Hand-over note after a visit to a contract laboratory. They run their gas chromatographs day and night, and their own technicians do the repairs.

They need a gantry autosampler on bench legs that works unattended. It takes 20 ml headspace vials from a tray, heats and agitates them, draws gas with a heated 1 ml gas-tight syringe and injects it. A wash station, a fibre conditioner, an operator terminal and a separate power supply belong to it. Plan for 800 a year.

- Room, all movement included: 1,100 mm wide, 700 deep, 750 high. Complete mass at most 20 kg.
- The needle serves a field of at least 550 by 180 mm, carries 0.35 kg of syringe tool and vial, crosses the field in 3 s and returns to a taught point within 0.2 mm.
- The chromatograph's septum lies level with the feet, left of the samples. The needle goes 45 mm in, against 10 N. Keep 200 mm of width free there.
- Vials are 22.5 mm across and up to 78.7 high. At least 28 wait, and at least five are heated together, to 200 °C, at up to 750 rpm. At least four 10 ml wash vials (22.5 by 46).
- Conditioner 350 °C with purge gas; syringe 150 °C with flush gas; 1/8 inch gas lines.
- Mains 100 to 240 V by an IEC C14 inlet; 36 V and 150 W to the machine; IEC 61010-1.
- Air at 15 to 35 °C with solvent vapour.
- Syringes change without tools. Each station comes off with hand tools while the others stay. A power cut must not bend the needle.

We are an instrument maker with milling, turning, sheet metal, painting and electronic assembly in house, and suppliers for castings, mouldings, extrusions, gears, springs, rubber and glass.

**Design reasoning**

**Where the needle has to go**

The lowest point is the inlet, 45 mm below the feet. The highest comes from carrying a vial: 78 mm of glass under the needle guide has to pass over the agitator's deck and the vials in the tray, both 171 mm above the bench. I give Z 310 mm. At the top the guide's lower face is at 253, so a hanging vial clears both by 4 mm, or by at least 2.6 mm if all the vials are 78.7 high. At the bottom the needle stands 54 mm below the guide.

X gets 660 mm and Y 210. From left to right I place free floor for the inlet, tray, wash station, conditioner and agitator.

**One beam behind, one arm in front**

A bridge on two rails would be stiffest, but the front rail would stand where people load vials, and both ends would need driving. I use one beam at the back with an overhanging arm. If the arm stayed put and the head ran along it, it would always hang over the tray. So the whole arm slides, and when it is home the head stands just in front of the beam. The cost is 245 mm of arm behind the beam.

The beam is a 6063 extrusion, 800 long, 80 deep and 88 high. Its upper chamber holds the carriage and its lower one the control board. The lengths follow from the travels:

- X: 820 between the end covers' pockets, less two 18 mm buffers and a 124 mm plate, leaves 660.
- Y: a 323 mm profile, less a 104 mm carriage and two 4.5 mm pads, leaves 210.

For guides I compare profile rails with hardened 6 mm rods. A rail wants a machined seat 800 mm long. Rods can lie in seats as extruded, with 0.4 mm of play, if a fixture holds them parallel while epoxy sets. Grooved ball-bearing rollers run between each pair, half of them on eccentrics.

I check the rollers with 34 N, the arm, head and payload, all placed at the head's centre at full reach. On X that is 34 N x 0.27 m = 9 N m. Over rods 50 mm apart it makes 180 N, or 90 N sideways on each of two rollers, so these are double-row angular-contact bearings. On Y, rollers 87 mm apart see 34 x 350 / 87 = 137 N at most.

The Y plate is a milled channel in one piece with its post, because a bolted joint there would add to the arm's yaw. I estimate 0.017 mm per newton at the needle and a yaw frequency near 20 Hz, both to be tested.

**Three racks, no reducers**

A screw of 10 mm lead would have to turn at 1,800 rpm for 300 mm/s. A 38-tooth module 1 pinion directly on a stepper turns at 150. One sixteenth-step is 119.4 / 3,200 = 0.037 mm.

| Axis | Motor | Force, running / holding | Needed |
|---|---|---|---|
| X | 0.42 N m | 18 / 22 N | about 4.7 kg to move, so 3.8 m/s² before drag |
| Y | 0.25 N m | 11 / 13 N | about 3.5 kg to move, so 3.1 m/s² before drag and the agitator's lid springs |
| Z, 30 teeth | 0.42 N m | 24 / 28 N | see below |

Motor pilot and fixed roller holes are bored in one set-up on the X and Y plates, so nobody sets those meshes after a repair. The racks are hobbed free-cutting steel and the pinions brass.

**Keeping the slider up**

The slider weighs about 10 N. A brake adds weight and a counterweight doubles the moving mass. An elastic cord pulls 0.5 N at the top and 9.7 N at the bottom. At the top, with the full payload counted again, the motor lifts 10 - 0.5 + 3.4 = 13 N.

At the bottom, the needle guide's own cord pushes back with 8.7 N, so the motor presses 8.7 + 9.7 - 10 = 8.4 N before the needle meets anything. That leaves 15.6 N for septum and friction, or 11 N if the motor gives only 70 % of its holding torque.

Without power, a relay shorts the Z motor's coils. The slider creeps down until it stands on its needle guide, with an estimated 1.5 N at most on the needle.

The syringe's 4.61 mm bore and 60 mm scale make 1.0 ml. The plunger travels 66 mm, to open a flush port above the scale. A small stepper, a 20:28 gear pair and a 2 mm lead screw give it 50 N. The syringe holder sits on two pins that carry the force, and magnets only keep it on. In the holder, a cover with four M2.5 screws keeps the syringe. Socket heads would need a key, so the screws are knurled, with heads 9 mm across and 4 high, which pass behind the shield with 1.2 mm to spare. Two fingers give about 0.05 N m, and 0.05 / (0.2 x 0.0025) makes 100 N in each screw. They needn't carry the plunger's force, which goes into the holder's ribs. But the cover under them is PTFE, which creeps beside a mantle at 150 °C, so it is to be tested whether they stay tight.

**Heat and shaking**

Six vials stand in a milled aluminium block on steatite spacers. An eccentric of 1.5 mm swings it. At 750 rpm, 0.8 kg x 0.0015 m x 78.5² = 7.4 N shakes the bench, so the brass eccentric has a half disc that takes up about 70 % of it. The block rides on four carbon-filled PTFE glides, and a headed pin in a slot keeps it from turning.

The block weighs about 0.5 kg. With 50 W it needs 0.5 x 900 x 175 / 50 = 26 minutes to 200 °C, without vials and losses.

The conditioner's block is stainless, so that its threads hold at 350 °C. It hangs on its two needle ports inside about 9 mm of microporous insulation, which is open below. I estimate that 20 W escapes over 0.055 m² of case, which means some 35 to 40 K above the room, still to be tested. IEC 61010-1 counts from a room at 40 °C, which makes 75 to 80 °C. It allows 65 °C on anodised metal but 80 °C on painted metal, so the case is painted, with the ports' seats masked. At the upper end that leaves nothing in hand.

The port heads are hotter, some 150 °C by my estimate. A slotted guard of carbon-filled PTFE covers them, open on top only for the needle. The heads give it about 0.3 W, and 0.3 / (0.0045 m² x 10 W/m²K) = 7 K. On a case at 75 to 80 °C that makes 82 to 87 °C, and 85 °C is allowed on plastic. This too is to be tested: at the upper end the guard is 2 K too hot, and the insulation would have to let out 19 W instead of 20.

The needle guide stands on the guard, 177 mm above the bench, so the needle reaches down to 177 - 54 = 123, which is 25 mm into the hot block. A hanging vial's foot is at 175 and would strike the guard. The controller therefore carries vials past some 50 mm in front of the case, where the head comes anyway to open the agitator's lid.

The heaters take 50 + 50 + 15 = 115 W of the 150, so the agitator's heater pauses while axes move.

**How the pieces are made**

At 800 a year, long housings are extruded, sawn and machined. Plates and brackets are milled from 6061. Covers with ribs and bosses are moulded in ABS, with 1° of draft and 1.5 mm walls on the slider. The agitator's red shell is bent sheet with a separate right side, because an ordinary press brake can't bend a U 98 wide and 202 deep. Motors, rollers, rods, bearings, heaters, syringe and supply unit are bought.

**Cables, building and repair**

Flat cables roll in a loop in the beam's upper chamber; the head's cable rolls again in the arm and in the head. The Y motor's cable has a fifth, empty way, which keeps it out of the four-way sensor sockets.

Each rack is laid into mesh with its pinion, slid in with it and then screwed down. The control board draws out backwards on its panel. Stations hang from claws in two grooves under the beam. In each claw, one M4 screw from the back draws a wedge against the front groove's sloping side; with it loose, the claw moves back and drops out.

**Against the brief**

- Width 956 mm, depth 615 over both ends of Y, height 648: met without the screen, whose fit is to be checked.
- Mass: 14.8 kg budgeted with the supply box. A count by pieces comes nearer 17. Met either way without the screen, for which 3 kg are left. A clear acrylic sheet of 800 by 600 by 3 mm takes 1.7 of these before it has a frame, so the complete machine is to be weighed.
- Needle field 660 by 210 mm, payload 0.35 kg: met. The ring magnets' hold on a full vial is to be tested.
- Crossing: 660 / 300 plus ramps, about 2.3 s: met by calculation.
- Return within 0.2 mm: to be tested. The mesh alone has 0.1 mm of backlash, and the arm must settle.
- Inlet: 54 mm deep, 270 mm free between tray holder and foot: met, if the loose supply box stands elsewhere. The 10 N: 11 to 15.6 N before friction, to be tested.
- Vials: 32 waiting, six heated, five for washing: met. 750 rpm: to be tested with full vials. So is carrying a vial of 78.7 mm over the others, as 2.6 mm is little for an arm that sags.
- 200, 350 and 150 °C: heaters provided, to be tested.
- C14 inlet, 36 V, 1/8 inch gas: met. 150 W without a break, from a closed supply box with no fan: to be tested. IEC 61010-1: missed by the unguarded needle; the conditioner's heat, which may be 2 K too much on the port guard, and the rest to be tested. Room temperature range and solvent vapour: to be tested.
- Syringe without tools: met if the next one stands ready in a holder of its own. For the bare syringe, the four knurled screws turn by hand, but it has to be tried whether the syringe then slips past the flush port's seal by hand.
- Stations one by one: met, as each has its own claws and at least 14 mm to its neighbour.
- Power cut: to be tested, and open at the agitator. There the lid's springs push the arm forward while the needle is in a vial, and only Z has a relay. Their force has to be worked out against the Y motor's detent and the drag.
- Unattended, day and night: not shown. The rollers' life has to be worked out from their ratings, with the eccentrics' preload added, and the cords, flat cables and glides need an endurance run.
- 800 a year: the processes suit it; not costed.

Some weak spots stay open. The rods are bonded, so a worn one means a new profile, and the laboratory has still to be asked whether its technicians can take that on. The axes have no encoders or seals; the drivers only detect a stall. And Z can drive the needle into an open bench, so the controller has to keep out of its lowest 56 mm. That spares the needle but not a hand, and people load vials where it comes down with some 35 N, the motor's 28 and most of the slider's weight. A clear front screen must cut the drives when it is opened; it has to fit into the 85 mm of depth left, so it must slide or lift off and not swing, and loading then interrupts the run. Its frame, its guides, its switch and the way it closes the sides have still to be worked out.

The model that follows doesn't have the screen yet. I hold its release until it is in.

design.py (build123d, millimetres) builds the pieces and their assembly, and ends with product, the parts list, where each made piece names the folder of its shop programs. Its other words: bodies: what moves as one, the first standing still; joins: how the copies of a body hold; joints: a tree, each at 0 in the pose drawn; stops: copies that meet at the end of a range; loops: pins that close a linkage; couples: gears, screws, belts and cables; followers: pushed along until they touch; springs: their two ends; cables: drawn only; order: each copy with the way it comes from, and how far; show: about six seconds of the product at work; along: threaded on before the wire is fixed; beside: lies by the product; yearly: how many are made in a year; spec: the ratings, loads, sizes and flows of such a product; drives: what moves each axis; tools: tool points with their payload; unit: two parts of one bought reducer or screw. Part 1 of 5:

FILE: design.py
"""Combi PAL gantry autosampler on bench legs, with agitator, fibre conditioner, wash station, tray, terminal and supply."""

from math import acos, cos, degrees, pi, radians, sin, tan

from build123d import *


# ---- threads: pitch and clearance hole
PITCH = {2.5: 0.45, 3: 0.5, 4: 0.7, 5: 0.8, 7: 0.75, 12: 1}
CLEAR = {2.5: 2.9, 3: 3.4, 4: 4.5, 5: 5.5}
CLINCH_HOLE = 4.2  # for M3 self-clinching nuts and standoffs
LEAD_IN, GLUE_GAP = 0.3, 0.02
VIAL_D, VIAL_H, WELL_D, WELL_LEAD_IN = 22.5, 78, 23, 1  # ND20 headspace vial of 20 ml, 77.3 to 78.7 high over its cap
RIB_PITCH, RIB_W, RIB_DEPTH = 3, 2.6, 0.25  # the fluting of all profiles

# ---- pose and travel
X_POSE, X_TRAVEL = 142, 660
Y_HOME, Y_OUT, Y_TRAVEL = -15, 37, 210
Z_LOWEST, Z_TRAVEL = 12, 310  # at the top, a 20 ml vial hangs clear of the agitator's deck
Z_POSE = 71
PLUNGER_TRAVEL, GUIDE_TRAVEL, LID_TRAVEL = 66, 55, 100  # the plunger goes on past full scale, to open the flush port

# ---- beam: y from its front face, z from its underside
BEAM_L, BEAM_D, BEAM_H, BEAM_Z = 800, 80, 88, 218
BEAM_ROOF, BEAM_FLOOR, BEAM_TROUGH = 85, 36, 24.5
BEAM_PORTS = [(y, z) for y in (7, 73) for z in (5.5, 82.5)]
GROOVES, GROOVE_W, GROOVE_H = (12, 61), 12, 5.8
COVER_T, COVER_POCKET, COVER_SEAT = 14, 10, 4.2
ROD_D, ROD_PLAY, SEAT_W, SEAT_LIP = 6, 0.4, 8.4, 0.6  # the seats stay as extruded; a fixture that stands on the rack's ledge holds both rods while their epoxy sets
X_ROD_Y, X_ROD_Z = 14, (31, 81)
RACK_W, RACK_H, MODULE = 7, 9, 1
X_RACK_L, X_RACK_Y, X_RACK_Z, X_RACK_HOLES = 779, 22.5, 33, (-300, 0, 300)
BUFFER_D, BUFFER_L = 10, 18

# ---- rear panels and control board
PANEL_T, PANEL_Z, PANEL_ROWS = 2, (2, 43.3), (10.5, 40)
PANEL_Y = BEAM_D - PANEL_T
CONTROL_PANEL, CONTROL_SCREWS = (-100, 400), (-85, 60, 225, 385)
BLIND_COVER, BLIND_SCREWS = (-330, -100), (-315, -115)
GAS_PLATE, GAS_SCREWS, GAS_INLET, GAS_STUD = (-400, -330), (-365,), (-350, 25), 8
VALVE_X, VALVE_Z, VALVE_SCREWS = (-392, -362), (18, 30), [(-386, 24), (-368, 24)]
BOARD_T = 1.6
CONTROL_BOARD, CONTROL_Z = (-60, 304, 5.5, 77.5), 15.5
SERIAL_X, MODULE_X, NINE_PINS, FIFTEEN_PINS = (35, 78), (212, 254), 12.5, 16.66  # D-subs to IEC 60807-3, by half the distance of their posts
JACK_X, POWER_X, SOCKET_RISE, POWER_RISE, PLUG_L, VALVE_PLUG = -5, -38, 6.3, 5, 38, (-54, 58)
RIBBON_AT = {"X motor": (239, 39), "X sensor": (252, 46.5), "head": (265, 53), "Y motor": (281, 60), "Y sensor": (297, 66)}  # each keeps its y as its lane
JACK_PEGS, POWER_PEG = [(JACK_X + s * 5.08, 70.1) for s in (-1, 1)], (POWER_X, PANEL_Y - 3)
POWER_LUGS = [(0, -12, 3, 0), (0, -6, 2.3, 0), (-4.5, -5, 2.5, 90), (4.5, -5, 2.5, 90)]  # the barrel socket's slots: place, length and turn
BAR_X, BAR_Y, BAR_H = (102, 188), 66, 10
BAR_ROW, BAR_SCREWS = [110 + 14 * k for k in range(6)], [(117, 70), (173, 70)]
SOCKET_Z, POWER_Z = CONTROL_Z + BOARD_T + SOCKET_RISE, CONTROL_Z + BOARD_T + POWER_RISE

# ---- legs and claws
LEG_X, LEG_W, LEG_Y, LEG_PORTS, LEG_CHANNEL = 384, 26, (10, 77), (28, 52), 13
FOOT_W, FOOT_T, FOOT_Y, FOOT_HOLES, SOLE_T = 32, 8, (-226, 104), (-213, 91), 4
CLAW_W, CLAW_H, CLAW_Y, CLAW_CHANNEL, CLAW_FLOOR = 20, 15, (4, 76), 11.6, 4
LEG_WALL, LEG_GAP, SPIGOT_HALF, SPIGOT_PLAY = 2.2, 3.5, 9.6, 0.2  # the claw is sunk into the leg, and only its flange shows in the gap under the beam
LEG_L = BEAM_Z - LEG_GAP - SOLE_T - FOOT_T
CLAW_HOLES, CLAW_SCREW_Z, CLAW_SIDE_Z = (30, 52), -6.5, -7.5
HOOK_LIP, HOOK_PLAY, HOOK_H, HOOK_TIP, HOOK_BACK, JAW_GAP, JAW_H = 2.4, 0.5, 5.2, 1.2, 4.6, 0.4, 4.5
JAW_FOOT, JAW_END = GROOVES[0] + GROOVE_W + JAW_GAP, 56

# ---- motors (NEMA 17 and NEMA 14) and pinions
NEMA17, NEMA17_HOLES, NEMA14, NEMA14_HOLES, MOTOR_PILOT, MOTOR_THREAD = 42.3, 31, 35.2, 26, 22, 4.5
SHAFT_D, SHAFT_FLAT = 5, 2
PILOT_BORE, AXLE_BORE, MOTOR_SEAT = MOTOR_PILOT + 0.03, 5, 2.5  # each axis motor is centred by its pilot, so the meshes are machined and nothing is set
PLATE_T, PINION_GAP, PINION_HUB, PINION_HUB_L = 5, 1, 14, 6
PINION_TEETH, Z_PINION_TEETH, BACKLASH = 38, 30, 0.1

# ---- carriage, in the beam's y and z
X_PLATE_Y, X_PLATE_HALF, X_PLATE_Z, X_MOTOR_L = 27, 62, (39, 81), 37
X_MOTOR_Z = X_RACK_Z + RACK_H - MODULE + PINION_TEETH * MODULE / 2
ROLLER_W, BIG_ROLLER, SMALL_ROLLER, ROLLER_GROOVE = 8, 28, 17, 1.5
BIG_REACH, SMALL_REACH = (d / 2 - ROLLER_GROOVE + ROD_D / 2 for d in (BIG_ROLLER, SMALL_ROLLER))
X_FIXED = [(x, X_ROD_Z[0] + BIG_REACH) for x in (-28, 28)]
X_ECCENTRIC = [(x, X_ROD_Z[1] - BIG_REACH) for x in (-51, 51)]
SPACER_D, LONG_SPACER, SHORT_SPACER, ECCENTRIC_AF, ECCENTRIC_THROW, ECCENTRIC_SPIGOT = 8, 9, 3, 10, 0.5, 3.5
AXLE_D, AXLE_L, AXLE_THREAD, AXLE_AF = AXLE_BORE - 0.03, 30, 9, 8  # the X and Y rollers' axles, before plating
YOKE_Z, YOKE_HALF, YOKE_BACK = (63, 77), 44, 82
YOKE_SCREWS = [(x, 70) for x in (-38.5, -28.5, 28.5, 38.5)]
POST_X, POST_Y, POST_SCREWS = (-5, 10), (82, 103.5), [(2.5, 87), (2.5, 98.5)]
POST_FOOT, POST_PLAY, POST_CHEEK = YOKE_Z[1] - 4, 0.02, 3
SHEATH_X, SHEATH_T, SHEATH_SCREWS = 21, 0.8, [(30, 70), (39, 70)]
SENSOR_BOARD, SENSOR_HOLES, SENSOR_AT = (-11, 11, -5, 15), [(-6, 0), (6, 0)], (-5.5, 8)
X_SENSOR, Y_SENSOR = (-29, 51), (4, 80)

# ---- arm: x and z from its centre line, y from the head's back
ARM_W, ARM_L, ARM_Z, ARM_WALL, ARM_LEFT_WALL, ARM_FLOOR, ARM_BEVEL = 60, 323, 122, 2.5, 1.8, 3, 2.5
ARM_FRONT_T, ARM_REAR_T, ARM_SLOT = 10, 7, (-6, 20)
ARM_PORTS = [(x, z) for x in (-25.5, 25.5) for z in (-25.5, 25.5)]
Y_ROD_X, Y_ROD_Z = -20, 23
Y_RACK_L, Y_RACK_X, Y_RACK_Y, Y_RACK_HOLES = 300, -11.5, 165, (-130, 0, 130)
Y_MOTOR_X, Y_MOTOR_Y, Y_MOTOR_L, PAD_T = -2, 41.5, 28, 4.5
Y_PLATE_X, Y_PLATE_Y, Y_PLATE_Z, Y_ROLLER_Y = Y_MOTOR_X - PLATE_T, (-0.5, POST_Y[1]), (ARM_Z - 26, ARM_Z + 24.5), (8, 95)
CHANNEL_HALF, CROSS_WALL, FLANGE_END, SENSOR_SEAT = 21.5, (63.5, 88.5), 65.5, ARM_Z + 19
CLIP_Y, CLIP_Z, ARM_LOOP_X, GAS_LANE_X, LOOP_END = (82.5, 88.5), ARM_Z + 7, 14.5, 20, 205  # the arm's rolling loops begin at a clip, so far forward that they turn 5 short of the rear cover
Y_FIXED = [(y, ARM_Z - Y_ROD_Z + SMALL_REACH) for y in Y_ROLLER_Y]
Y_ECCENTRIC = [(y, ARM_Z + Y_ROD_Z - SMALL_REACH) for y in Y_ROLLER_Y]
RIBBON_SLOT, COUPLER_L, FLAT = (-10, 2, 21, 26), 8, 0.3

# ---- head: x from its centre line, y from its back, z from its lower edge
HEAD_W, HEAD_D, HEAD_L, HEAD_Z, HEAD_BEVEL, HEAD_WALL, HEAD_BACK = 78, 60, 440, 203, 10, 2.5, 3
WINDOW_W, WINDOW_Z, WINDOW_R = 43, (13.5, 216.5), 10
SHIELD_W, SHIELD_T, SHIELD_Y, SHIELD_Z, SHIELD_KNOB_D = 52, 2, -55.4, (8, 224), 8
FELT_Z, FELT_NOTCH, FELT_SQUEEZE = (192, 208), 3, 0.5
CAP_H, CAP_WALL, CAP_SCREW_Z, CAP_NUT_Y, CAP_PAD_T = 5, 2, 435, -4.7, 3
Z_ROD_X, Z_ROD_Y, Z_ROD_L = 32.5, -20, 436
Z_RACK_L, Z_RACK_X, Z_RACK_Z, Z_RACK_HOLES = 350, 24.5, 248, (-160, 0, 160)
STOP_SCREWS = [(-7, 10), (7, 10)]
ARM_ON_HEAD = BEAM_Z + ARM_Z - HEAD_Z
CORD_D, CORD_AT, KNOT_D, KNOT_WELL = 2.5, (-33, -34), 5.4, 4.6

# ---- slider: x and y as the head, z from its lower edge
SLIDER_L, SLIDER_FRONT, SLIDER_BACK, SLIDER_NARROW, SLIDER_WIDE, SLIDER_STEP = 321, -31, -27, 24, 31, 85
ACCESS_D, ACCESS = 10, [(0, 41), (-11.5, 26), (11.5, 26)]
Z_SERVICE = 296  # with the slider at this height, a driver reaches the head's screws through it
HEAD_SCREWS = [(x, Z_SERVICE + z - HEAD_Z) for x, z in ACCESS]
Z_ROLLER_Z = (208, 314.5)
Z_FIXED = [(SMALL_REACH - Z_ROD_X, z) for z in Z_ROLLER_Z]
Z_ECCENTRIC = [(Z_ROD_X - SMALL_REACH, z) for z in Z_ROLLER_Z]
Z_MOTOR_X, Z_MOTOR_Z = 9, 284
Z_MOTOR_Y = -(HEAD_BACK + RACK_H - MODULE + Z_PINION_TEETH * MODULE / 2)
Z_BRACKET_SCREWS = [(Z_MOTOR_X + PLATE_T / 2, Z_MOTOR_Z + s * 26) for s in (-1, 1)]
GEAR_MODULE, MOTOR_GEAR_TEETH, SCREW_GEAR_TEETH, GEAR_W, GEAR_Z = 0.5, 20, 28, 5, 209
SCREW_Y, SCREW_D, SCREW_LEAD, SCREW_END, JOURNAL_D = -37, 5, 2, 108, 4
PLUNGER_MOTOR_Y = SCREW_Y + GEAR_MODULE * (MOTOR_GEAR_TEETH + SCREW_GEAR_TEETH) / 2
PLUNGER_MOTOR_Z, PLUNGER_MOTOR_L, MOTOR_GEAR_TURN = 222, 28, 180 / MOTOR_GEAR_TEETH - 90
STOP_TOP = Z_LOWEST + PLUNGER_MOTOR_Z - PLATE_T - PAD_T - HEAD_Z
PLUNGER_BRACKET_SCREWS = [(x, PLUNGER_MOTOR_Z - PLATE_T / 2) for x in (-22.5, 22.5)]
HOLDER_W, HOLDER_Z, RIDER_Z, RIDER_H, RIDER_NECK, NUT_FLANGE, HOLDER_SCREW_Y = 13, 96, 112, 10, 2.95, 3, -46.5
RIDER_SLOT, RIDER_RECESS, BUTTON_SLOT = 6, 12, 3.4
BEARING_Z, BEARING_BLOCK_H, BEARING_W = RIDER_Z + RIDER_H + NUT_FLANGE + PLUNGER_TRAVEL, 12, 4
BEARING_BLOCK_SCREWS = [(x, BEARING_Z + 6) for x in (-10, 10)]
NEEDLE_Y, NEEDLE_D, NEEDLE_L, BARREL_D, BARREL_Z, FLANGE_Z, FLANGE_T, BUTTON_Z = -43, 0.64, 70, 7.6, 2, 84, 3.5, 99
BARREL_BORE, BARREL_SEAT, FULL_SCALE = 4.61, 12, 60  # 1 ml at full scale
SIDE_PORT_Z = BARREL_SEAT + FULL_SCALE + 2.5
ADAPTER_HALF, ADAPTER_T, ADAPTER_FOOT, ADAPTER_PINS = 11, 4, 3, [(-7.5, 16), (7.5, 16)]  # the syringe holder is no wider than it must be, and leaves the access holes open
ADAPTER_RIBS, CREST_Y, FLANGE_BED_Y = (12, 70), NEEDLE_Y - 5.2, NEEDLE_Y + 7
PIN_D, PIN_LAND, PIN_TIP, PIN_HEAD_D, PIN_HEAD_H = 3, 3, 0.8, 4.5, 1.5
MANTLE_T, MANTLE_HALF, MANTLE_SHOULDER, MANTLE_PLAY, MANTLE_RING_L = 10, 9, 31, 0.1, 3
MANTLE_END_PLAY = 0.4  # the mantle and its rings grow into it when hot
MANTLE_Z = (ADAPTER_RIBS[0] + MANTLE_RING_L, ADAPTER_RIBS[1] - MANTLE_RING_L - MANTLE_END_PLAY)
CARTRIDGE_D, CARTRIDGE_L, CARTRIDGE_AT, FUSE_AT, PT100_AT = 3, 20, (6.5, NEEDLE_Y - 2), (6.5, NEEDLE_Y + 2), (-6.5, NEEDLE_Y)
NIPPLE_THREAD, NIPPLE_H, PORT_SEAL_T = 6, 8, 1.5  # the seal is squeezed by a fifth
SYRINGE_COVER_T, SYRINGE_COVER_SCREWS, TOOL_SOCKET = 2, [(x, z) for x in (-7.4, 7.4) for z in (7.5, 80.3)], (19, 118)
LOW_MAGNET, TOP_MAGNET, GAS_OUTLET = (0, 8), (0, 84), (-26, 104)
GUIDE_ROD_D, GUIDE_ROD_X, GUIDE_ROD_Y, BLOCK_H, BLOCK_Z, BLOCK_SCREW_X = 3, 19, -18.5, 14, (0, 84), 13
ROD_BORE, ROD_FLOAT = GUIDE_ROD_D + 0.08, 0.4
FORK_Z, FORK_T, RING_D, RING_H, NOSE_D = -62, 4, 20, 7, 10
UPPER_GUIDE_Z, UPPER_GUIDE_T, CROSSHEAD_Z, CROSSHEAD_H = -31, 2.9, BLOCK_Z[1] + BLOCK_H, 6
GUIDE_ROD_L = CROSSHEAD_Z + CROSSHEAD_H - FORK_Z
SHORT_CORD_X = 7
ANCHOR_Z, ANCHOR_H, ANCHOR_SCREW = 2, 8, (-26.5, 6)  # on an ear at the slider's foot, so that the cord is still stretched at the top of Z
SOLENOID_Z, SOLENOID_SCREWS, SOLENOID_LEAD = 68, [(-10.5, 68), (-2.5, 68)], (-6, -23.8)
LOCKED_AT, NOTCH_W, NOTCH_DEPTH, LOCK_GAP = (0, 22, 54), 3.4, 0.8, 1  # the guide's lifts at which it can be locked
HEAD_BOARD, HEAD_BOARD_LIFT, GUIDE_SENSOR = (-25.5, 25.5, 101, 186), 1.5, (0, 106)
SWITCH_REACH, SWITCH_T, Z_SWITCH, Z_MAGNET = 10, 3.5, (-9, 310.5), (-10, -24.5)
HEAD_BOARD_SCREWS, COVER_ON_BOARD, SOLENOID_PLUG = [(-11, 106), (11, 106)], [(-11, 181), (11, 181)], (19, 163)
MOTOR_PLUG, HEAD_RIBBON_Z = (18.5, 172), 177.5
COVER_ON_PLATE, BOARD_COVER_Y, SHELL_WALL, DRAFT = [(-13, 46), (13, 46), (13, 76)], -13, 1.5, 1  # the screws' tips pass beside the syringe adapter
MOTOR_COVER_SCREWS, MOTOR_COVER_Y, MOTOR_COVER_TOP = [(-23.5, 238), (23.5, 238)], -50.5, 308.5

# ---- agitator: z from the top of its base
SHEET_T = 2
AGITATOR_X, AGITATOR_Z, BASE_HALF, BASE_Y, BASE_H = 295, 72, 59, (-145, 76), 20
BASE_T, BASE_WALL, BASE_BEVEL = 4, 3, 2
SHELL_HALF, SHELL_FRONT, SHELL_BACK, DECK_Z, SHELL_SCREW_Z = 49, -130, 72, 99, 10
HANGER_T, HANGER_FOOT, HANGER_SIDE_SCREWS, STANDOFF, SHELL_SEAM = 6, (-35, 55), [(62, 20), (-20, 10)], 4, -114
CHASSIS_HALF, CHASSIS_FEET = 45, [(x, y) for x in (-30, 30) for y in (-118, 62)]
SHELL_PADS, SHELL_GAP = [(x, SHELL_FRONT - 0.5) for x in (-32, 32)], 1
MOTOR_LEADS_AT, AGITATOR_CABLE = (25, 20), (20, 40)
BLOCK_Y, ORBIT, CARRIER_Z, CARRIER_T, GUIDE_PIN_Y = -90, 1.5, 7, 6, -10
CAM_Y, CAM_R, CAM_Z, CAM_FOOT, CAM_SEAT, ORBIT_BEARING_W = BLOCK_Y - ORBIT, 11, 3.5, 0.5, 11.98, 5  # 6801 bearing
WEIGHT_R, WEIGHT_Z, INDEX_R = 34, (2.5, CARRIER_Z - 0.5), 30
INDEX_SWITCH = (0, BLOCK_Y + INDEX_R + SWITCH_REACH)
TOP_GLIDE_D, TOP_GLIDE_T, HOLD_SPRING_D, HOLD_WIRE, HOLD_SPRING_L, HOLD_SPRING_FREE = 18, 3, 8.2, 0.7, 12, 20  # the spring presses with 8 N
HOLD_SPRING_Z = CARRIER_Z + CARRIER_T + TOP_GLIDE_T
VIAL_PLACES = [(x, BLOCK_Y + y) for y in (-13, 13) for x in (-26, 0, 26)]
BLOCK_HALF, BLOCK_FRONT, BLOCK_BACK, BLOCK_FOOT, VIAL_FLOOR, BLOCK_TOP = 39.5, BLOCK_Y - 26.5, -52, 17, 19.5, 86
HEATER_D, HEATER_L, HEATER_AT, HEATER_SCREW_X, CUTOUT_Z, GLIDE_SPIGOT = 6.5, 40, (-58, 48), 15, 64, 5
BLOCK_SPACER_D, BLOCK_SPACER_L, JACKET_T, LID_PAD, LID_PAD_T = 6, 10, 5, (-38, 38, -119, -61), 4
BLOCK_SCREWS, GLIDES = [(-35, BLOCK_Y), (35, BLOCK_Y), (0, -58)], [(x, y) for x in (-37, 37) for y in (-106, -6)]
LID_T, LID_L, LID_GAP, TAB_W, TAB_TOP, TAB_SCREWS = 6, 130, 0.2, 19, 141, [(-5, 102.4), (5, 102.4)]
SHOE_Y, SHOE_W, SHOE_SCREWS, LID_SPRING_X, LID_SPRING_Z = (-50, -34), 16, [(-4, -42), (4, -42)], (-42.6, 42.6), 93
LID_SPRING_D, LID_SPRING_BORE, TAPE_W = 5, 4.2, 6

# ---- conditioner, wash station and tray: z from the face that the hanger stands on
STEM_T = 8
CONDITIONER_X, CONDITIONER_Z, CONDITIONER_W, CONDITIONER_H, CONDITIONER_Y = 199, 165, 42, 116, (-108, 34)
CONDITIONER_FOOT, CONDITIONER_PORTS, CONDITIONER_SCREW_Z = (-6, 20), (-90, -62), -111
CONDITIONER_CABLE, PURGE_INLET, END_LUG, END_LUG_Z = (11.7, 26), (-11.7, 26), 8, -102
HOT_SPACER, HOT_BLOCK_W, HOT_BLOCK_Y, HOT_BLOCK_H, HOT_JACKET_T = 15, 16, (-97, -49), 70, 9
PORT_HEAD, DISC_T, SEAL_T = 4, 0.56, 0.5  # the disc springs as they are pressed
PORT_GUARD_Y, PORT_GUARD_BACK, PORT_GUARD_HALF, PORT_GUARD_H, PORT_GUARD_T = (-104, -26), -45, 20, 12, 3
PORT_GUARD_SLOTS, PORT_GUARD_SCREWS = [-94 + 10 * k for k in range(5)], [(-12, -35), (12, -35)]
HOT_Y, HOT_TOP = sum(CONDITIONER_PORTS) / 2, -SHEET_T - HOT_SPACER
HOT_HEATER_Z, PURGE_Z, HOT_SENSOR_Z = HOT_TOP - HEATER_L - 1, HOT_TOP - 48, HOT_TOP - 60
WASH_X, WASH_Z, WASH_W, WASH_H, WASH_WALL, WASH_DECK, WASH_Y, WASH_FOOT = 88, 150, 32, 32, 3, 4, (-190, 62), (0, 48)
WASH_PLACES, WASH_DRAIN, WASH_TUBE_D = [(2.5, -61 - 27 * k) for k in range(5)], 6, 3.5
TRAY_X, TRAY_Z, PAN_HALF, PAN_Y, PAN_H, TRAY_STEM_X, TRAY_FOOT = -30, 89, 68, (-289, 52), 15, 52, (-14, 30)  # hung low, as for 20 ml vials
TRAY_HALF, TRAY_Y, TRAY_H, TRAY_FLOOR, TRAY_PITCH = 57, (-276, -51), 30, 4, 27
TRAY_PLACES = [(TRAY_PITCH * (i - 1.5), -258 + TRAY_PITCH * j) for j in range(8) for i in range(4)]
LUG_OFF, TRAY_KEY = CLINCH_HOLE / 2 + 0.3, (TRAY_PITCH, -58)
TRAY_LUGS = [(s * (TRAY_HALF + LUG_OFF), y) for s in (-1, 1) for y in (-250, -77)] + [(0, TRAY_Y[0] - LUG_OFF), (0, TRAY_Y[1] + LUG_OFF), TRAY_KEY]

# ---- terminal: y from its face, z from its middle
TERMINAL_X, TERMINAL_TILT, TERMINAL_W, TERMINAL_H, TERMINAL_D, TERMINAL_WALL, SIDE_T = -489, 25, 100, 185, 33, 2.5, 3
TERMINAL_PORTS, TERMINAL_CABLE = [(y, z) for y in (5, 28) for z in (-87.5, 87.5)], (-35, 10.8)
DISPLAY, KNOB_Z, KNOB_D, TERMINAL_BOARD_Y, TERMINAL_BOARD_HALF = (-35, 35, 5, 75), -52, 44, 14, 89.5
TERMINAL_BOARD = (0.2 - TERMINAL_W / 2, TERMINAL_W / 2 - 0.2, -TERMINAL_BOARD_HALF, TERMINAL_BOARD_HALF)
KNOB_LIFT, KNOB_SCREW_Z, ENCODER_FLAT = TERMINAL_WALL + 1.5, 6, 1.5
KEYS = [(x, -14) for x in (-31.5, -10.5, 10.5, 31.5)] + [(-36, -39), (36, -39)]
STALK_D, STALK_AT, STALK_FLAT, STALK_SEAT, STALK_Z = 12, (20, 11), 3, 4.5, -6
HOLDER_HALF, HOLDER_SPAN, HOLDER_T, HOLDER_LIP, HOLDER_LIP_H = 31, (-33, 23), 5, (19, 23), 2
HOLDER_SCREWS, HOLDER_RIB, STALK_FLAT_Z = [(-23.5, -25.5), (23.5, -25.5)], 6, (-28, HOLDER_HALF + 0.05)

# ---- supply box: y from its middle, z from its underside
SUPPLY_AT, SUPPLY_TURN, SUPPLY_W, SUPPLY_H, SUPPLY_L, SUPPLY_WALL, RUBBER_FOOT = (-248, -175), 38, 112, 66, 196, 2.5, 3
SUPPLY_PORTS = [(x, z) for x in (-51.5, 51.5) for z in (4.5, 61.5)]
THERMOSTAT_AT, INLET_AT, OUTLET_AT, PROBE_AT, EARTH_AT = (3, 36), (22, 33), (-25, 33), (-25, 14), (-9, 52)
PROBE_PLUG_L = 30
UNIT_HALF, UNIT_Y, UNIT_TOP = 45.7, (-17, 45), SUPPLY_WALL + 39  # an enclosed 3 x 2 inch unit, lying across
UNIT_SCREWS, CASE_EARTH_AT = [(x, y) for x in (-32, 32) for y in (-5, 33)], (-40, 66)

CUT = Mode.SUBTRACT
BELOW, ABOVE = (Align.CENTER, Align.CENTER, Align.MAX), (Align.CENTER, Align.CENTER, Align.MIN)
WAYS = {"+x": (1, 0, 0), "-x": (-1, 0, 0), "+y": (0, 1, 0), "-y": (0, -1, 0), "+z": (0, 0, 1), "-z": (0, 0, -1)}


# ================================================================ features

def on(face, level, points):
    """Seats on the face that looks toward `face` at `level`; points give the other two coordinates."""
    k = "xyz".index(face[1])
    return [Location(Plane((*p[:k], level, *p[k:]), z_dir=WAYS[face])) for p in points]


def square(pitch, u=0, v=0):
    return [(u + a * pitch / 2, v + b * pitch / 2) for a in (-1, 1) for b in (-1, 1)]


def across_y(y):
    """Sketch plane at y, drawn in x and z; it extrudes toward the front."""
    return Plane.XZ.offset(-y)


def panel(u0, u1, v0, v1, r=0, mode=Mode.ADD):
    with Locations(((u0 + u1) / 2, (v0 + v1) / 2)):
        if r:
            RectangleRounded(abs(u1 - u0), abs(v1 - v0), r, mode=mode)
        else:
            Rectangle(abs(u1 - u0), abs(v1 - v0), mode=mode)


def discs(points, d, mode=Mode.ADD):
    with Locations(*points):
        Circle(d / 2, mode=mode)


def shape(points, mode=Mode.ADD):
    Polygon(*points, align=None, mode=mode)


def bevelled(u0, u1, v0, v1, c):
    return [(u0 + c, v0), (u1 - c, v0), (u1, v0 + c), (u1, v1 - c), (u1 - c, v1), (u0 + c, v1), (u0, v1 - c), (u0, v0 + c)]


def block(x0, x1, y0, y1, z0, z1, mode=Mode.ADD):
    with Locations(((x0 + x1) / 2, (y0 + y1) / 2, (z0 + z1) / 2)):
        Box(abs(x1 - x0), abs(y1 - y0), abs(z1 - z0), mode=mode)


def boss(seats, d, height):
    with Locations(seats):
        Cylinder(d / 2, height, align=ABOVE)


def flutes(start, end, inward):
    """Shallow V grooves at even pitch, centred on the edge from start to end."""
    a, b, deep = Vector(start), Vector(end), Vector(inward) * RIB_DEPTH
    along, count = (b - a).normalized(), int((b - a).length / RIB_PITCH)
    middles = [(a + b) / 2 + along * RIB_PITCH * (k - (count - 1) / 2) for k in range(count)]
    add([Face(Wire.make_polygon([m - along * RIB_W / 2, m + deep, m + along * RIB_W / 2])) for m in middles], mode=CUT)


def screw_port(centre, m, toward, slit=4):
    """An extruded channel at the tap's core size, open to one side."""
    discs([centre], m - PITCH[m], CUT)
    with Locations(Location(centre, toward)):
        Rectangle(slit, (m - PITCH[m]) / 2, align=(Align.MIN, Align.CENTER), mode=CUT)


def drill(seats, d, depth):
    with Locations(seats):
        Cylinder(d / 2, depth, align=BELOW, mode=CUT)


def ream(seats, d, depth):
    with Locations(seats):
        Cylinder(d / 2, depth, align=BELOW, mode=CUT)
        Cone(d / 2, d / 2 + LEAD_IN, LEAD_IN, align=BELOW, mode=CUT)


def well(seats, d, depth):
    """A plain hole with a wide lead-in."""
    with Locations(seats):
        Cylinder(d / 2, depth, align=BELOW, mode=CUT)
        Cone(d / 2, d / 2 + WELL_LEAD_IN, WELL_LEAD_IN, align=BELOW, mode=CUT)


def sink(seats, m, depth):
    """Clearance hole, countersunk for ISO 10642."""
    with Locations(seats):
        Cylinder(CLEAR[m] / 2, depth, align=BELOW, mode=CUT)
        Cone(CLEAR[m] / 2, 1.125 * m, 1.125 * m - CLEAR[m] / 2, align=BELOW, mode=CUT)


def tap(seats, m, length, through=False):
    with Locations(seats):
        Cylinder(m / 2, length, align=BELOW, mode=CUT)
        if not through:
            Cylinder((m - PITCH[m]) / 2, length + 1.6 * PITCH[m], align=BELOW, mode=CUT)


def motor_seat(face, level, u=0, v=0):
    """An axis motor's pilot bore and screw holes, the heads sunk under the pinion."""
    ream(on(face, level, [(u, v)]), PILOT_BORE, PLATE_T)
    screws = on(face, level, square(NEMA17_HOLES, u, v))
    drill(screws, CLEAR[3], PLATE_T)
    drill(screws, 6.5, MOTOR_SEAT)


def broach(section, depth):
    extrude(section, depth, mode=CUT)


def turned(profile):
    """The half section of a round piece, from (radius, z) corners."""
    with BuildSketch(Plane.XZ) as half:
        shape(profile)
    return half.sketch


def bent(plane, corners, t):
    """The section of sheet bent at a radius of one thickness; corners lie on its mid line."""
    with BuildSketch(plane) as section:
        with BuildLine():
            FilletPolyline(*corners, radius=1.5 * t)
        trace(line_width=t)
    return section.sketch


def involute(teeth, module, backlash):
    """A spur gear's outline: 20 degrees, a tooth on +x."""
    pitch = teeth * module / 2
    base, tip, root = pitch * cos(radians(20)), pitch + module, pitch - 1.25 * module
    start = max(base, root)

    def point(r, k, side):
        roll = acos(base / max(r, base))
        half = (pi * module / 2 - backlash) / (2 * pitch) + tan(radians(20)) - radians(20) - tan(roll) + roll
        angle = 2 * pi * k / teeth + side * half
        return r * cos(angle), r * sin(angle)

    edges = []
    for k in range(teeth):
        for side in (-1, 1):
            edges.append(Edge.make_three_point_arc(point(start, k, side), point((start + tip) / 2, k, side), point(tip, k, side)))
            if start > root:
                edges.append(Edge.make_line(point(root, k, side), point(start, k, side)))
        edges += [Edge.make_line(point(tip, k, -1), point(tip, k, 1)), Edge.make_line(point(root, k, 1), point(root, k + 1, -1))]
    with BuildSketch() as gear:
        add(Face(Wire(edges)))
    return gear.sketch


# ================================================================ beam

def groove(y):
    return [(y + 3, 0), (y + 3, HOOK_LIP), (y, HOOK_LIP), (y, GROOVE_H), (y + GROOVE_W - GROOVE_H, GROOVE_H), (y + GROOVE_W, 0)]


def hook(y):
    """Pushed back by the length of its nose, it drops out of the groove."""
    return [(y + 3, -HOOK_PLAY), (y + 3, HOOK_LIP), (y + HOOK_TIP, HOOK_LIP), (y + HOOK_TIP, HOOK_H), (y + HOOK_BACK, HOOK_H), (y + HOOK_BACK + HOOK_H + HOOK_PLAY, -HOOK_PLAY)]


def beam_outline():
    return [(2, 0), (BEAM_D - 2, 0), (BEAM_D, 2), (BEAM_D, BEAM_H - 3), (BEAM_D - 3, BEAM_H), (3, BEAM_H), (0, BEAM_H - 3), (0, 2)]


def beam_section():
    low, high = X_ROD_Z
    seat = X_ROD_Y + SEAT_W / 2
    with BuildSketch(Plane.YZ) as section:
        shape(beam_outline())
        # upper chamber with the carriage's slot
        shape([(5, 28.5), (9.8, 28.5), (9.8, low + SEAT_LIP), (seat, low + SEAT_LIP), (seat, X_RACK_Z - 0.6), (19, X_RACK_Z), (28, X_RACK_Z),
               (28, BEAM_FLOOR), (71.5, BEAM_FLOOR), (71.5, 50.5), (73, 50.5), (73, 45.5), (78, 45.5), (78, 61.5), (81, 61.5), (81, 78.5), (78, 78.5),
               (78, 79), (70.5, 79), (69.5, 81.5), (69.5, BEAM_ROOF), (26, BEAM_ROOF), (26, 80.5), (24, 80.5), (24, BEAM_ROOF), (seat, BEAM_ROOF),
               (seat, high - SEAT_LIP), (9.8, high - SEAT_LIP), (9.8, 79), (5, 79)], CUT)
        # lower chamber, open to the back, where the control board draws out on its panel
        shape([(5, 9), (19.5, 9), (26, 2.5), (58.5, 2.5), (58.5, 9), (73.5, 9), (73.5, 13.5), (PANEL_Y, 13.5), (PANEL_Y, 0), (81, 0),
               (81, PANEL_Z[1] + 0.2), (PANEL_Y, PANEL_Z[1] + 0.2), (PANEL_Y, BEAM_FLOOR - 2.5), (30.5, BEAM_FLOOR - 2.5), (30.5, 26.5), (28.5, BEAM_TROUGH), (5, BEAM_TROUGH),
               (5, CONTROL_Z), (8, CONTROL_Z), (8, 13.5), (5, 13.5)], CUT)
        for y in GROOVES:
            shape(groove(y), CUT)
        discs([(X_ROD_Y, z) for z in X_ROD_Z], ROD_D + ROD_PLAY, CUT)
        for port, toward in zip(BEAM_PORTS, (90, 270, 125, 270)):
            screw_port(port, 4, toward, 5.5)
        flutes((0, 3), (0, 18), (1, 0))
        flutes((0, 31), (0, 85), (1, 0))
        flutes((4, BEAM_H), (76, BEAM_H), (0, -1))
    return section.sketch


def panel_seats(columns):
    return on("+y", BEAM_D, [(x, z) for x in columns for z in PANEL_ROWS])


def make_beam():
    with BuildPart() as beam:
        extrude(beam_section(), BEAM_L / 2, both=True)
        tap(on("+x", BEAM_L / 2, BEAM_PORTS) + on("-x", -BEAM_L / 2, BEAM_PORTS), 4, 17)
        columns = CONTROL_SCREWS + BLIND_SCREWS + GAS_SCREWS
        tap(on("+y", PANEL_Y, [(x, PANEL_ROWS[0]) for x in columns]), 3, 4.5, through=True)
        tap(on("+y", PANEL_Y, [(x, PANEL_ROWS[1]) for x in columns]), 3, 6.5, through=True)
        rack = [(x, X_RACK_Y) for x in X_RACK_HOLES]
        drill(on("-z", 0, rack), 6.5, 9)  # for the driver
        drill(on("-z", BEAM_TROUGH, rack), CLEAR[3], X_RACK_Z - BEAM_TROUGH)
    return beam.part


def make_end_cover():
    """Its inner face on x = 0; the bore takes the terminal's stalk at either end of the beam."""
    with BuildPart() as cover:
        with BuildSketch(Plane.YZ):
            shape(beam_outline())
        extrude(amount=-COVER_T)
        chamfer(cover.faces().sort_by(Axis.X)[0].edges(), 1)
        with BuildSketch(Plane.YZ) as pocket:  # the ribbons turn the corner here
            shape([(3, 21), (31, 21), (31, 3), (66, 3), (66, 13), (77, 13), (77, 75), (66, 75), (66, 85), (14, 85), (14, 75), (3, 75)])
            fillet(pocket.vertices(), 4.5)
        extrude(amount=-COVER_POCKET, mode=CUT)
        drill(on("-x", -COVER_T, BEAM_PORTS), CLEAR[4], COVER_T)
        drill(on("-x", -COVER_T, BEAM_PORTS), 7.5, COVER_SEAT)
        ream(on("-x", -COVER_T, [STALK_AT]), STALK_D + 0.1, COVER_T)
        tap(on("-z", 0, [(-COVER_T / 2, STALK_AT[0])]), 4, STALK_AT[1] - 4, through=True)
    return cover.part


def rack_gaps(length):
    """The gaps run on past both ends, so that a pinion can roll on and off."""
    count = round(length / 2 / (pi * MODULE))
    return [pi * MODULE * k for k in range(-count, count + 1)]


def rack(length, holes):
    """Along x, teeth up, a gap in the middle."""
    slope, half = tan(radians(20)), pi * MODULE / 4
    top, root = half + MODULE * slope, half - 1.25 * MODULE * slope
    depth = RACK_H - 2.25 * MODULE
    teeth = [p for x in rack_gaps(length) for p in ((x - top, RACK_H), (x - root, depth), (x + root, depth), (x + top, RACK_H))]
    with BuildPart() as bar:
        with BuildSketch(Plane.XZ):
            shape([(teeth[0][0], 0), *teeth, (teeth[-1][0], 0)])
            panel(-length / 2, length / 2, -1, RACK_H + 1, mode=Mode.INTERSECT)
        extrude(amount=RACK_W / 2, both=True)
        tap(on("-z", 0, [(x, 0) for x in holes]), 3, 4.3)
    return bar.part


def make_x_rack():
    return rack(X_RACK_L, X_RACK_HOLES)


def make_y_rack():
    return rack(Y_RACK_L, Y_RACK_HOLES)


def make_z_rack():
    return rack(Z_RACK_L, Z_RACK_HOLES)


def dsub_outline(x, z, posts, play=0):
    """The D of a D-sub socket's shell (IEC 60807-3); a play of 1.75 gives the standard's cut-out for mounting from the rear."""
    top, bottom, rise = posts - 4.3 + 1.2 * play, posts - 5.7 + 0.85 * play, 3.95 + play
    return [(x - top, z + rise), (x - bottom, z - rise), (x + bottom, z - rise), (x + top, z + rise)]


def make_control_panel():
    with BuildPart() as plate:
        with BuildSketch(across_y(BEAM_D)):
            panel(CONTROL_PANEL[0] + 0.2, CONTROL_PANEL[1] - 0.2, *PANEL_Z)
            for row, posts in ((SERIAL_X, NINE_PINS), (MODULE_X, FIFTEEN_PINS)):
                for x in row:
                    shape(dsub_outline(x, SOCKET_Z, posts, 1.75), CUT)
                    with Locations((x, SOCKET_Z)):
                        SlotCenterToCenter(2 * posts, 5.4, mode=CUT)
            panel(JACK_X - 6.5, JACK_X + 6.5, SOCKET_Z - 5, SOCKET_Z + 6, 1, CUT)
            discs([(POWER_X, POWER_Z)], 12, CUT)
        extrude(amount=PANEL_T)
        drill(panel_seats(CONTROL_SCREWS) + on("+y", BEAM_D, [(x, SOCKET_Z) for x in BAR_ROW]), CLEAR[3], PANEL_T)
    return plate.part


def make_blind_cover():
    with BuildPart() as plate:
        block(BLIND_COVER[0] + 0.2, BLIND_COVER[1] - 0.2, PANEL_Y, BEAM_D, *PANEL_Z)
        drill(panel_seats(BLIND_SCREWS), CLEAR[3], PANEL_T)
    return plate.part


def make_gas_plate():
    with BuildPart() as plate:
        block(GAS_PLATE[0] + 0.2, GAS_PLATE[1] - 0.2, PANEL_Y, BEAM_D, *PANEL_Z)
        drill(panel_seats(GAS_SCREWS) + on("+y", BEAM_D, VALVE_SCREWS), CLEAR[3], PANEL_T)
        drill(on("+y", BEAM_D, [GAS_INLET]), CLEAR[5], PANEL_T)
    return plate.part


def make_heat_bar():
    """Carries the control board; it stands on the drivers' ground copper, and leads their heat into the panel."""
    foot = CONTROL_Z + BOARD_T
    with BuildPart() as bar:
        block(*BAR_X, BAR_Y, PANEL_Y, foot, foot + BAR_H)
        tap(on("+y", PANEL_Y, [(x, SOCKET_Z) for x in BAR_ROW]), 3, 7)
        tap(on("-z", foot, BAR_SCREWS), 3, BAR_H, through=True)
    return bar.part


def bare_board(limits, holes, d):
    with BuildPart() as board:
        with BuildSketch():
            panel(*limits)
            if holes:
                discs(holes, d, CUT)
        extrude(amount=BOARD_T)
    return board.part


def make_control_board():
    with BuildPart() as board:
        add(bare_board(CONTROL_BOARD, BAR_SCREWS + JACK_PEGS, 3.2))
        with BuildSketch():
            discs([POWER_PEG], 1.6)
            for x, y, length, turn in POWER_LUGS:
                with Locations((POWER_X + x, PANEL_Y + y)):
                    SlotOverall(length, 1, rotation=turn)
        extrude(amount=BOARD_T, mode=CUT)
    return board.part


def make_sensor_board():
    return bare_board(SENSOR_BOARD, SENSOR_HOLES, 2.7)


def make_head_board():
    return bare_board(HEAD_BOARD, HEAD_BOARD_SCREWS + COVER_ON_BOARD, 2.7)


def make_terminal_board():
    return bare_board(TERMINAL_BOARD, [], 0)


# ================================================================ legs and claws

def leg_outline():
    return bevelled(-LEG_W / 2, LEG_W / 2, *LEG_Y, 2)


def leg_section():
    half, (front, back) = LEG_W / 2, LEG_Y
    with BuildSketch() as section:
        shape(leg_outline())
        panel(LEG_WALL - half, half - LEG_WALL, front + LEG_WALL, back - LEG_WALL, 1, CUT)
        for y in LEG_PORTS:
            panel(-half + 1, half - 1, y - 1, y + 1)
        discs([(0, y) for y in LEG_PORTS], 8.6)
        for y, toward in zip(LEG_PORTS, (270, 90)):
            screw_port((0, y), 5, toward, 5)
        for s in (-1, 1):
            flutes((s * half, front + 3), (s * half, back - 3), (-s, 0))
    return section.sketch


def leg_socket():
    """Webs and rear wall are milled away here, for the claw's spigot."""
    with BuildSketch(Plane.XY.offset(LEG_L)) as socket:
        panel(-SPIGOT_HALF - SPIGOT_PLAY, SPIGOT_HALF + SPIGOT_PLAY, LEG_Y[0] + LEG_WALL + 1, LEG_Y[1] + 10, 4.5)
    return socket.sketch


def make_leg():
    sunk = CLAW_H - LEG_GAP
    with BuildPart() as leg:
        extrude(leg_section(), LEG_L)
        extrude(leg_socket(), -sunk, mode=CUT)
        ports = [(0, y) for y in LEG_PORTS]
        tap(on("+z", LEG_L - sunk, ports) + on("-z", 0, ports), 5, 17.5)
    return leg.part


def make_leg_sole():
    """Closes the leg's lower end."""
    with BuildPart() as sole:
        with BuildSketch():
            shape(leg_outline())
        extrude(amount=SOLE_T)
        drill(on("+z", SOLE_T, [(0, y) for y in LEG_PORTS]), CLEAR[5], SOLE_T)
    return sole.part


def make_foot():
    with BuildPart() as foot:
        with BuildSketch():
            panel(-FOOT_W / 2, FOOT_W / 2, *FOOT_Y, 2)
        extrude(amount=FOOT_T)
        sink(on("-z", 0, [(0, y) for y in LEG_PORTS]), 5, FOOT_T)
        well(on("+z", FOOT_T, [(0, y) for y in FOOT_HOLES]), CLEAR[4], FOOT_T)
    return foot.part

def claw_body(width, channel, ends):
    """Hooks into the beam's grooves; its jaw lies in the channel, and the jaw's M4 screw goes in from the back, to be tightened to 1.5 N m."""
    with BuildPart() as claw:
        with BuildSketch(Plane.YZ):
            panel(*ends, -CLAW_H, -HOOK_PLAY)
            for y in GROOVES:
                shape(hook(y))
        extrude(amount=width / 2, both=True)
        with BuildSketch(Plane.XY.offset(CLAW_FLOOR - CLAW_H)):
            panel(-channel / 2, channel / 2, -10, GROOVES[1], 4.5)
        extrude(amount=CLAW_H + HOOK_H, mode=CUT)
        sink(on("+y", ends[1], [(0, CLAW_SCREW_Z)]), 4, ends[1] - GROOVES[1] + 1)
    return claw.part


def make_leg_claw():
    """Its flange covers the leg's top; its spigot stands in the leg, and shows the jaw's screw at the back."""
    front, back = LEG_Y
    with BuildPart() as claw:
        add(claw_body(LEG_W, LEG_CHANNEL, LEG_Y))
        with BuildSketch(Plane.XY.offset(-LEG_GAP)):
            panel(-LEG_W, LEG_W, front - 1, back + 1)
            panel(-SPIGOT_HALF, SPIGOT_HALF, front + LEG_WALL + SPIGOT_PLAY, back + 1, mode=CUT)
        extrude(amount=-CLAW_H, mode=CUT)
        with BuildSketch(Plane.XY.offset(HOOK_H)):
            shape(leg_outline())
        extrude(amount=-CLAW_H - HOOK_H, mode=Mode.INTERSECT)
        sink(on("+z", CLAW_FLOOR - CLAW_H, [(0, y) for y in LEG_PORTS]), 5, CLAW_FLOOR)
    return claw.part


def make_claw():
    with BuildPart() as claw:
        add(claw_body(CLAW_W, CLAW_CHANNEL, CLAW_Y))
        sink(on("+z", CLAW_FLOOR - CLAW_H, [(0, y) for y in CLAW_HOLES]), 4, CLAW_FLOOR)
        tap(on("+x", CLAW_W / 2, [(y, CLAW_SIDE_Z) for y in CLAW_HOLES]), 4, CLAW_W, through=True)
    return claw.part


def wedge(channel, front):
    """The claw's screw draws it back against the front groove's slope, which jams the hooks."""
    y, floor = GROOVES[0], CLAW_FLOOR - CLAW_H
    with BuildPart() as jaw:
        with BuildSketch(Plane.YZ):
            shape([(front, floor), (JAW_END, floor), (JAW_END, -JAW_GAP), (JAW_FOOT, -JAW_GAP), (JAW_FOOT - JAW_GAP - JAW_H, JAW_H), (y + 3.5, JAW_H), (y + 3.5, -JAW_GAP), (front, -JAW_GAP)])
        extrude(amount=channel / 2 - 0.3, both=True)
        tap(on("+y", JAW_END, [(0, CLAW_SCREW_Z)]), 4, 13)
    return jaw.part


def make_jaw():
    return wedge(CLAW_CHANNEL, CLAW_Y[0])


def make_leg_jaw():
    return wedge(LEG_CHANNEL, LEG_Y[0] + LEG_WALL + 1.3)


# ================================================================ carriage

def off_centre(points, du, dv):
    return [(u + du * ECCENTRIC_THROW, v + dv * ECCENTRIC_THROW) for u, v in points]


def make_x_plate():
    """The motor's pilot and the fixed rollers' axles are bored in one set-up."""
    with BuildPart() as plate:
        with BuildSketch(across_y(X_PLATE_Y + PLATE_T)):
            panel(-X_PLATE_HALF, X_PLATE_HALF, *X_PLATE_Z, 2)
        extrude(amount=PLATE_T)
        motor_seat("-y", X_PLATE_Y, 0, X_MOTOR_Z)
        sink(on("-y", X_PLATE_Y, YOKE_SCREWS), 4, PLATE_T)
        ream(on("-y", X_PLATE_Y, X_FIXED), AXLE_BORE, PLATE_T)
        ream(on("-y", X_PLATE_Y, off_centre(X_ECCENTRIC, 1, 0)), SPACER_D, PLATE_T)
    return plate.part


def sensor_screws(x, y):
    return [(x, y + along) for along, _ in SENSOR_HOLES]


def make_yoke():
    """Reaches round the X motor and out through the beam's slot; the Y plate's post stands in a fitted channel, which squares Y to X."""
    front = X_PLATE_Y + PLATE_T
    with BuildPart() as yoke:
        with BuildSketch(Plane.XY.offset(YOKE_Z[0])) as plan:
            panel(-YOKE_HALF, YOKE_HALF, front, YOKE_BACK)
            panel(POST_X[0] - POST_CHEEK, POST_X[1] + POST_CHEEK, YOKE_BACK, POST_Y[1])
            fillet([v for v in plan.vertices() if v.Y == YOKE_BACK and abs(v.X) < 20], 5.5)
            panel(-23.5, 23.5, 0, front + X_MOTOR_L + 1.5, 5.5, CUT)
        extrude(amount=YOKE_Z[1] - YOKE_Z[0])
        with BuildSketch(Plane.XY.offset(YOKE_Z[1])):
            panel(POST_X[0] - POST_PLAY, POST_X[1] + POST_PLAY, POST_Y[0] - 5, POST_Y[1] + 5, 4.5)
        extrude(amount=POST_FOOT - YOKE_Z[1], mode=CUT)
        block(POST_X[1] + POST_CHEEK, SHEATH_X + 1, front, POST_Y[1], YOKE_Z[0], YOKE_Z[0] + 2, CUT)  # the way out for the ribbons and the gas tube
        tap(on("-y", front, YOKE_SCREWS), 4, 9)
        drill(on("-z", YOKE_Z[0], POST_SCREWS), CLEAR[4], POST_FOOT - YOKE_Z[0])
        drill(on("-z", YOKE_Z[0], POST_SCREWS), 7.5, 4.2)
        tap(on("+y", YOKE_BACK, SHEATH_SCREWS), 3, 7)
        tap(on("+z", YOKE_Z[1], sensor_screws(*X_SENSOR)), 2.5, 6)
    return yoke.part


def make_y_plate():
    """A channel round the Y motor, in one piece with the post that carries it, so that it is stiff against the arm's yaw. The motor's pilot and the fixed rollers' axles are bored in one set-up."""
    (front, back), (low, high), right = Y_PLATE_Y, Y_PLATE_Z, POST_X[1]
    floor, ceiling = ARM_Z - CHANNEL_HALF, ARM_Z + CHANNEL_HALF
    with BuildPart() as plate:
        with BuildSketch(Plane.YZ.offset(Y_PLATE_X)) as side:
            panel(front, back, low, high)
            panel(*POST_Y, POST_FOOT, low)
            fillet(side.vertices().sort_by_distance((POST_Y[0], low, 0))[0], 5.5)
        extrude(amount=right - Y_PLATE_X)
        block(Y_PLATE_X, POST_X[0], front, back, POST_FOOT, low, CUT)
        with BuildSketch(Plane.YZ.offset(Y_MOTOR_X)):
            panel(front - 10, CROSS_WALL[0], floor, ceiling, 3.2)
            panel(CROSS_WALL[1], back + 10, floor, high + 10, 3.2)
            panel(FLANGE_END, back + 10, SENSOR_SEAT, high + 10, 3.2)
        extrude(amount=right - Y_MOTOR_X, mode=CUT)
        motor_seat("-x", Y_PLATE_X, Y_MOTOR_Y, ARM_Z)
        ream(on("-x", Y_PLATE_X, Y_FIXED), AXLE_BORE, PLATE_T)
        ream(on("-x", Y_PLATE_X, off_centre(Y_ECCENTRIC, 1, 0)), SPACER_D, PLATE_T)
        tap(on("-z", POST_FOOT, POST_SCREWS), 4, 12)
        tap(on("+z", SENSOR_SEAT, sensor_screws(*Y_SENSOR)), 2.5, 5.5)
    return plate.part


def make_ribbon_cover():
    """Shields the ribbon where it rises from the beam's slot into the arm."""
    t, top = SHEATH_T, ARM_Z - ARM_W / 2 - 1
    with BuildPart() as cover:
        extrude(bent(Plane.XY.offset(YOKE_Z[0]), [(YOKE_HALF, YOKE_BACK + t / 2), (SHEATH_X + t / 2, YOKE_BACK + t / 2), (SHEATH_X + t / 2, 90)], t), YOKE_Z[1] - YOKE_Z[0])
        with BuildSketch(Plane.YZ.offset(SHEATH_X)) as cheek:
            shape([(85, 60), (104, 60), (108, top), (85, top)])
            fillet(cheek.vertices().sort_by_distance((104, 60, 0))[0], 10)
        extrude(amount=t)
        drill(on("+y", YOKE_BACK + t, SHEATH_SCREWS), CLEAR[3], t)
    return cover.part


def pinion(teeth):
    with BuildPart() as wheel:
        extrude(involute(teeth, MODULE, BACKLASH), RACK_W)
        boss(on("+z", RACK_W, [(0, 0)]), PINION_HUB, PINION_HUB_L)
        ream(on("-z", 0, [(0, 0)]), SHAFT_D, RACK_W + PINION_HUB_L)
        tap(on("+x", PINION_HUB / 2, [(0, RACK_W + PINION_HUB_L / 2)]), 3, PINION_HUB / 2 - 1.5, through=True)
    return wheel.part


def make_pinion():
    return pinion(PINION_TEETH)


def make_z_pinion():
    return pinion(Z_PINION_TEETH)


def sleeve(d, bore, length):
    c = LEAD_IN
    with BuildPart() as tube:
        revolve(turned([(0, 0), (d / 2 - c, 0), (d / 2, c), (d / 2, length - c), (d / 2 - c, length), (0, length)]))
        drill(on("+z", length, [(0, 0)]), bore, length)
    return tube.part


def make_long_axle():
    """Its plain shank is a slip fit in the roller and the plate, and so holds the pinion at its distance from the rack. Only the end is threaded, M5."""
    return hexagon_bolt(AXLE_D, AXLE_L)


def make_long_spacer():
    return sleeve(SPACER_D, 5.1, LONG_SPACER)


def make_short_spacer():
    return sleeve(SPACER_D, 5.1, SHORT_SPACER)


def make_standoff():
    return sleeve(SPACER_D, 4.2, STANDOFF)


def eccentric(length):
    """Turned in the plate's hole, it presses its roller on the rod, and the axle's nut locks it. It is set before fitting, on a gauge with the rods' spacing, and leaves the mesh alone; on X and Y, open spanners also reach it from the profile's end."""
    r = SPACER_D / 2 - 0.015
    with BuildPart() as bush:
        with BuildSketch():
            RegularPolygon(ECCENTRIC_AF / 2, 6, major_radius=False)
        extrude(amount=length)
        revolve(turned([(0, 0), (0, -ECCENTRIC_SPIGOT), (r - LEAD_IN, -ECCENTRIC_SPIGOT), (r, LEAD_IN - ECCENTRIC_SPIGOT), (r, 0)]))
        drill(on("+z", length, [(-ECCENTRIC_THROW, 0)]), 5.1, length + ECCENTRIC_SPIGOT)
    return bush.part


def make_long_eccentric():
    return eccentric(LONG_SPACER)


def make_short_eccentric():
    return eccentric(SHORT_SPACER)


# ================================================================ arm

def arm_outline():
    return bevelled(-ARM_W / 2, ARM_W / 2, -ARM_W / 2, ARM_W / 2, ARM_BEVEL)


def arm_section():
    half, seat = ARM_W / 2, Y_ROD_X + SEAT_W / 2
    left, side, floor, lip = ARM_LEFT_WALL - half, half - ARM_WALL, ARM_FLOOR - half, Y_ROD_Z - SEAT_LIP
    with BuildSketch(across_y(ARM_FRONT_T)) as section:
        shape(arm_outline())
        shape([(left, -lip), (seat, -lip), (seat, floor), (ARM_SLOT[0], floor), (ARM_SLOT[0], -half - 1), (ARM_SLOT[1], -half - 1), (ARM_SLOT[1], floor),
               (22.4, floor), (22.4, -lip), (side, -lip), (side, lip), (22.4, lip), (22.4, side), (seat, side), (seat, lip), (left, lip)], CUT)
        discs([(Y_ROD_X, s * Y_ROD_Z) for s in (-1, 1)], ROD_D + ROD_PLAY, CUT)
        for x, z in ARM_PORTS:
            screw_port((x, z), 3, 270 if z > 0 else 90)
        for s in (-1, 1):
            flutes((s * half, -27), (s * half, 27), (-s, 0))
        flutes((-27, half), (27, half), (0, -1))
    return section.sketch


def y_rack_seats():
    return on("-z", -ARM_W / 2, [(Y_RACK_X, Y_RACK_Y + y) for y in Y_RACK_HOLES])


def make_arm():
    with BuildPart() as arm:
        extrude(arm_section(), -ARM_L)
        tap(on("-y", ARM_FRONT_T, ARM_PORTS) + on("+y", ARM_FRONT_T + ARM_L, ARM_PORTS), 3, 14.5)
        sink(y_rack_seats(), 3, ARM_FLOOR)
    return arm.part


def make_arm_front_cover():
    with BuildPart() as cover:
        with BuildSketch(across_y(ARM_FRONT_T)):
            shape(arm_outline())
            panel(*RIBBON_SLOT, 2.2, CUT)
        extrude(amount=ARM_FRONT_T)
        sink(on("-y", 0, ARM_PORTS), 3, ARM_FRONT_T)
        tap(on("-y", 0, [(x, z - ARM_ON_HEAD) for x, z in HEAD_SCREWS]), 4, ARM_FRONT_T, through=True)
    return cover.part


def make_arm_rear_cover():
    with BuildPart() as cover:
        with BuildSketch(across_y(ARM_REAR_T)):
            shape(arm_outline())
        extrude(amount=ARM_REAR_T)
        chamfer(cover.faces().sort_by(Axis.Y)[-1].edges(), 0.8)
        sink(on("+y", ARM_REAR_T, ARM_PORTS), 3, ARM_REAR_T)
    return cover.part


# ================================================================ head

def head_outline():
    half, c = HEAD_W / 2, HEAD_BEVEL
    return [(1.5 - half, 0), (-half, -1.5), (-half, c - HEAD_D), (c - half, -HEAD_D), (half - c, -HEAD_D), (half, c - HEAD_D), (half, -1.5), (half - 1.5, 0)]


def head_section():
    half, side, front = HEAD_W / 2, HEAD_W / 2 - HEAD_WALL, HEAD_WALL - HEAD_D
    lip, edge, rail = Z_ROD_X - SEAT_LIP, SHIELD_W / 2 + 0.2, SHIELD_Y + 0.2
    right = [(side, -HEAD_BACK), (side, Z_ROD_Y + SEAT_W / 2), (lip, Z_ROD_Y + SEAT_W / 2), (lip, Z_ROD_Y - SEAT_W / 2), (side, Z_ROD_Y - SEAT_W / 2),
             (side, -49), (32.2, rail + 1.9), (edge - 2.2, rail + 1.9), (edge - 2.2, rail), (edge, rail), (edge, front)]
    with BuildSketch() as section:
        shape(head_outline())
        shape(right + [(-x, y) for x, y in reversed(right)], CUT)
        discs([(s * Z_ROD_X, Z_ROD_Y) for s in (-1, 1)], ROD_D + ROD_PLAY, CUT)
        flutes((-27, -HEAD_D), (27, -HEAD_D), (0, 1))
        for s in (-1, 1):
            flutes((s * half, -2), (s * half, -17), (-s, 0))
            flutes((s * half, -26), (s * half, -50), (-s, 0))
    return section.sketch
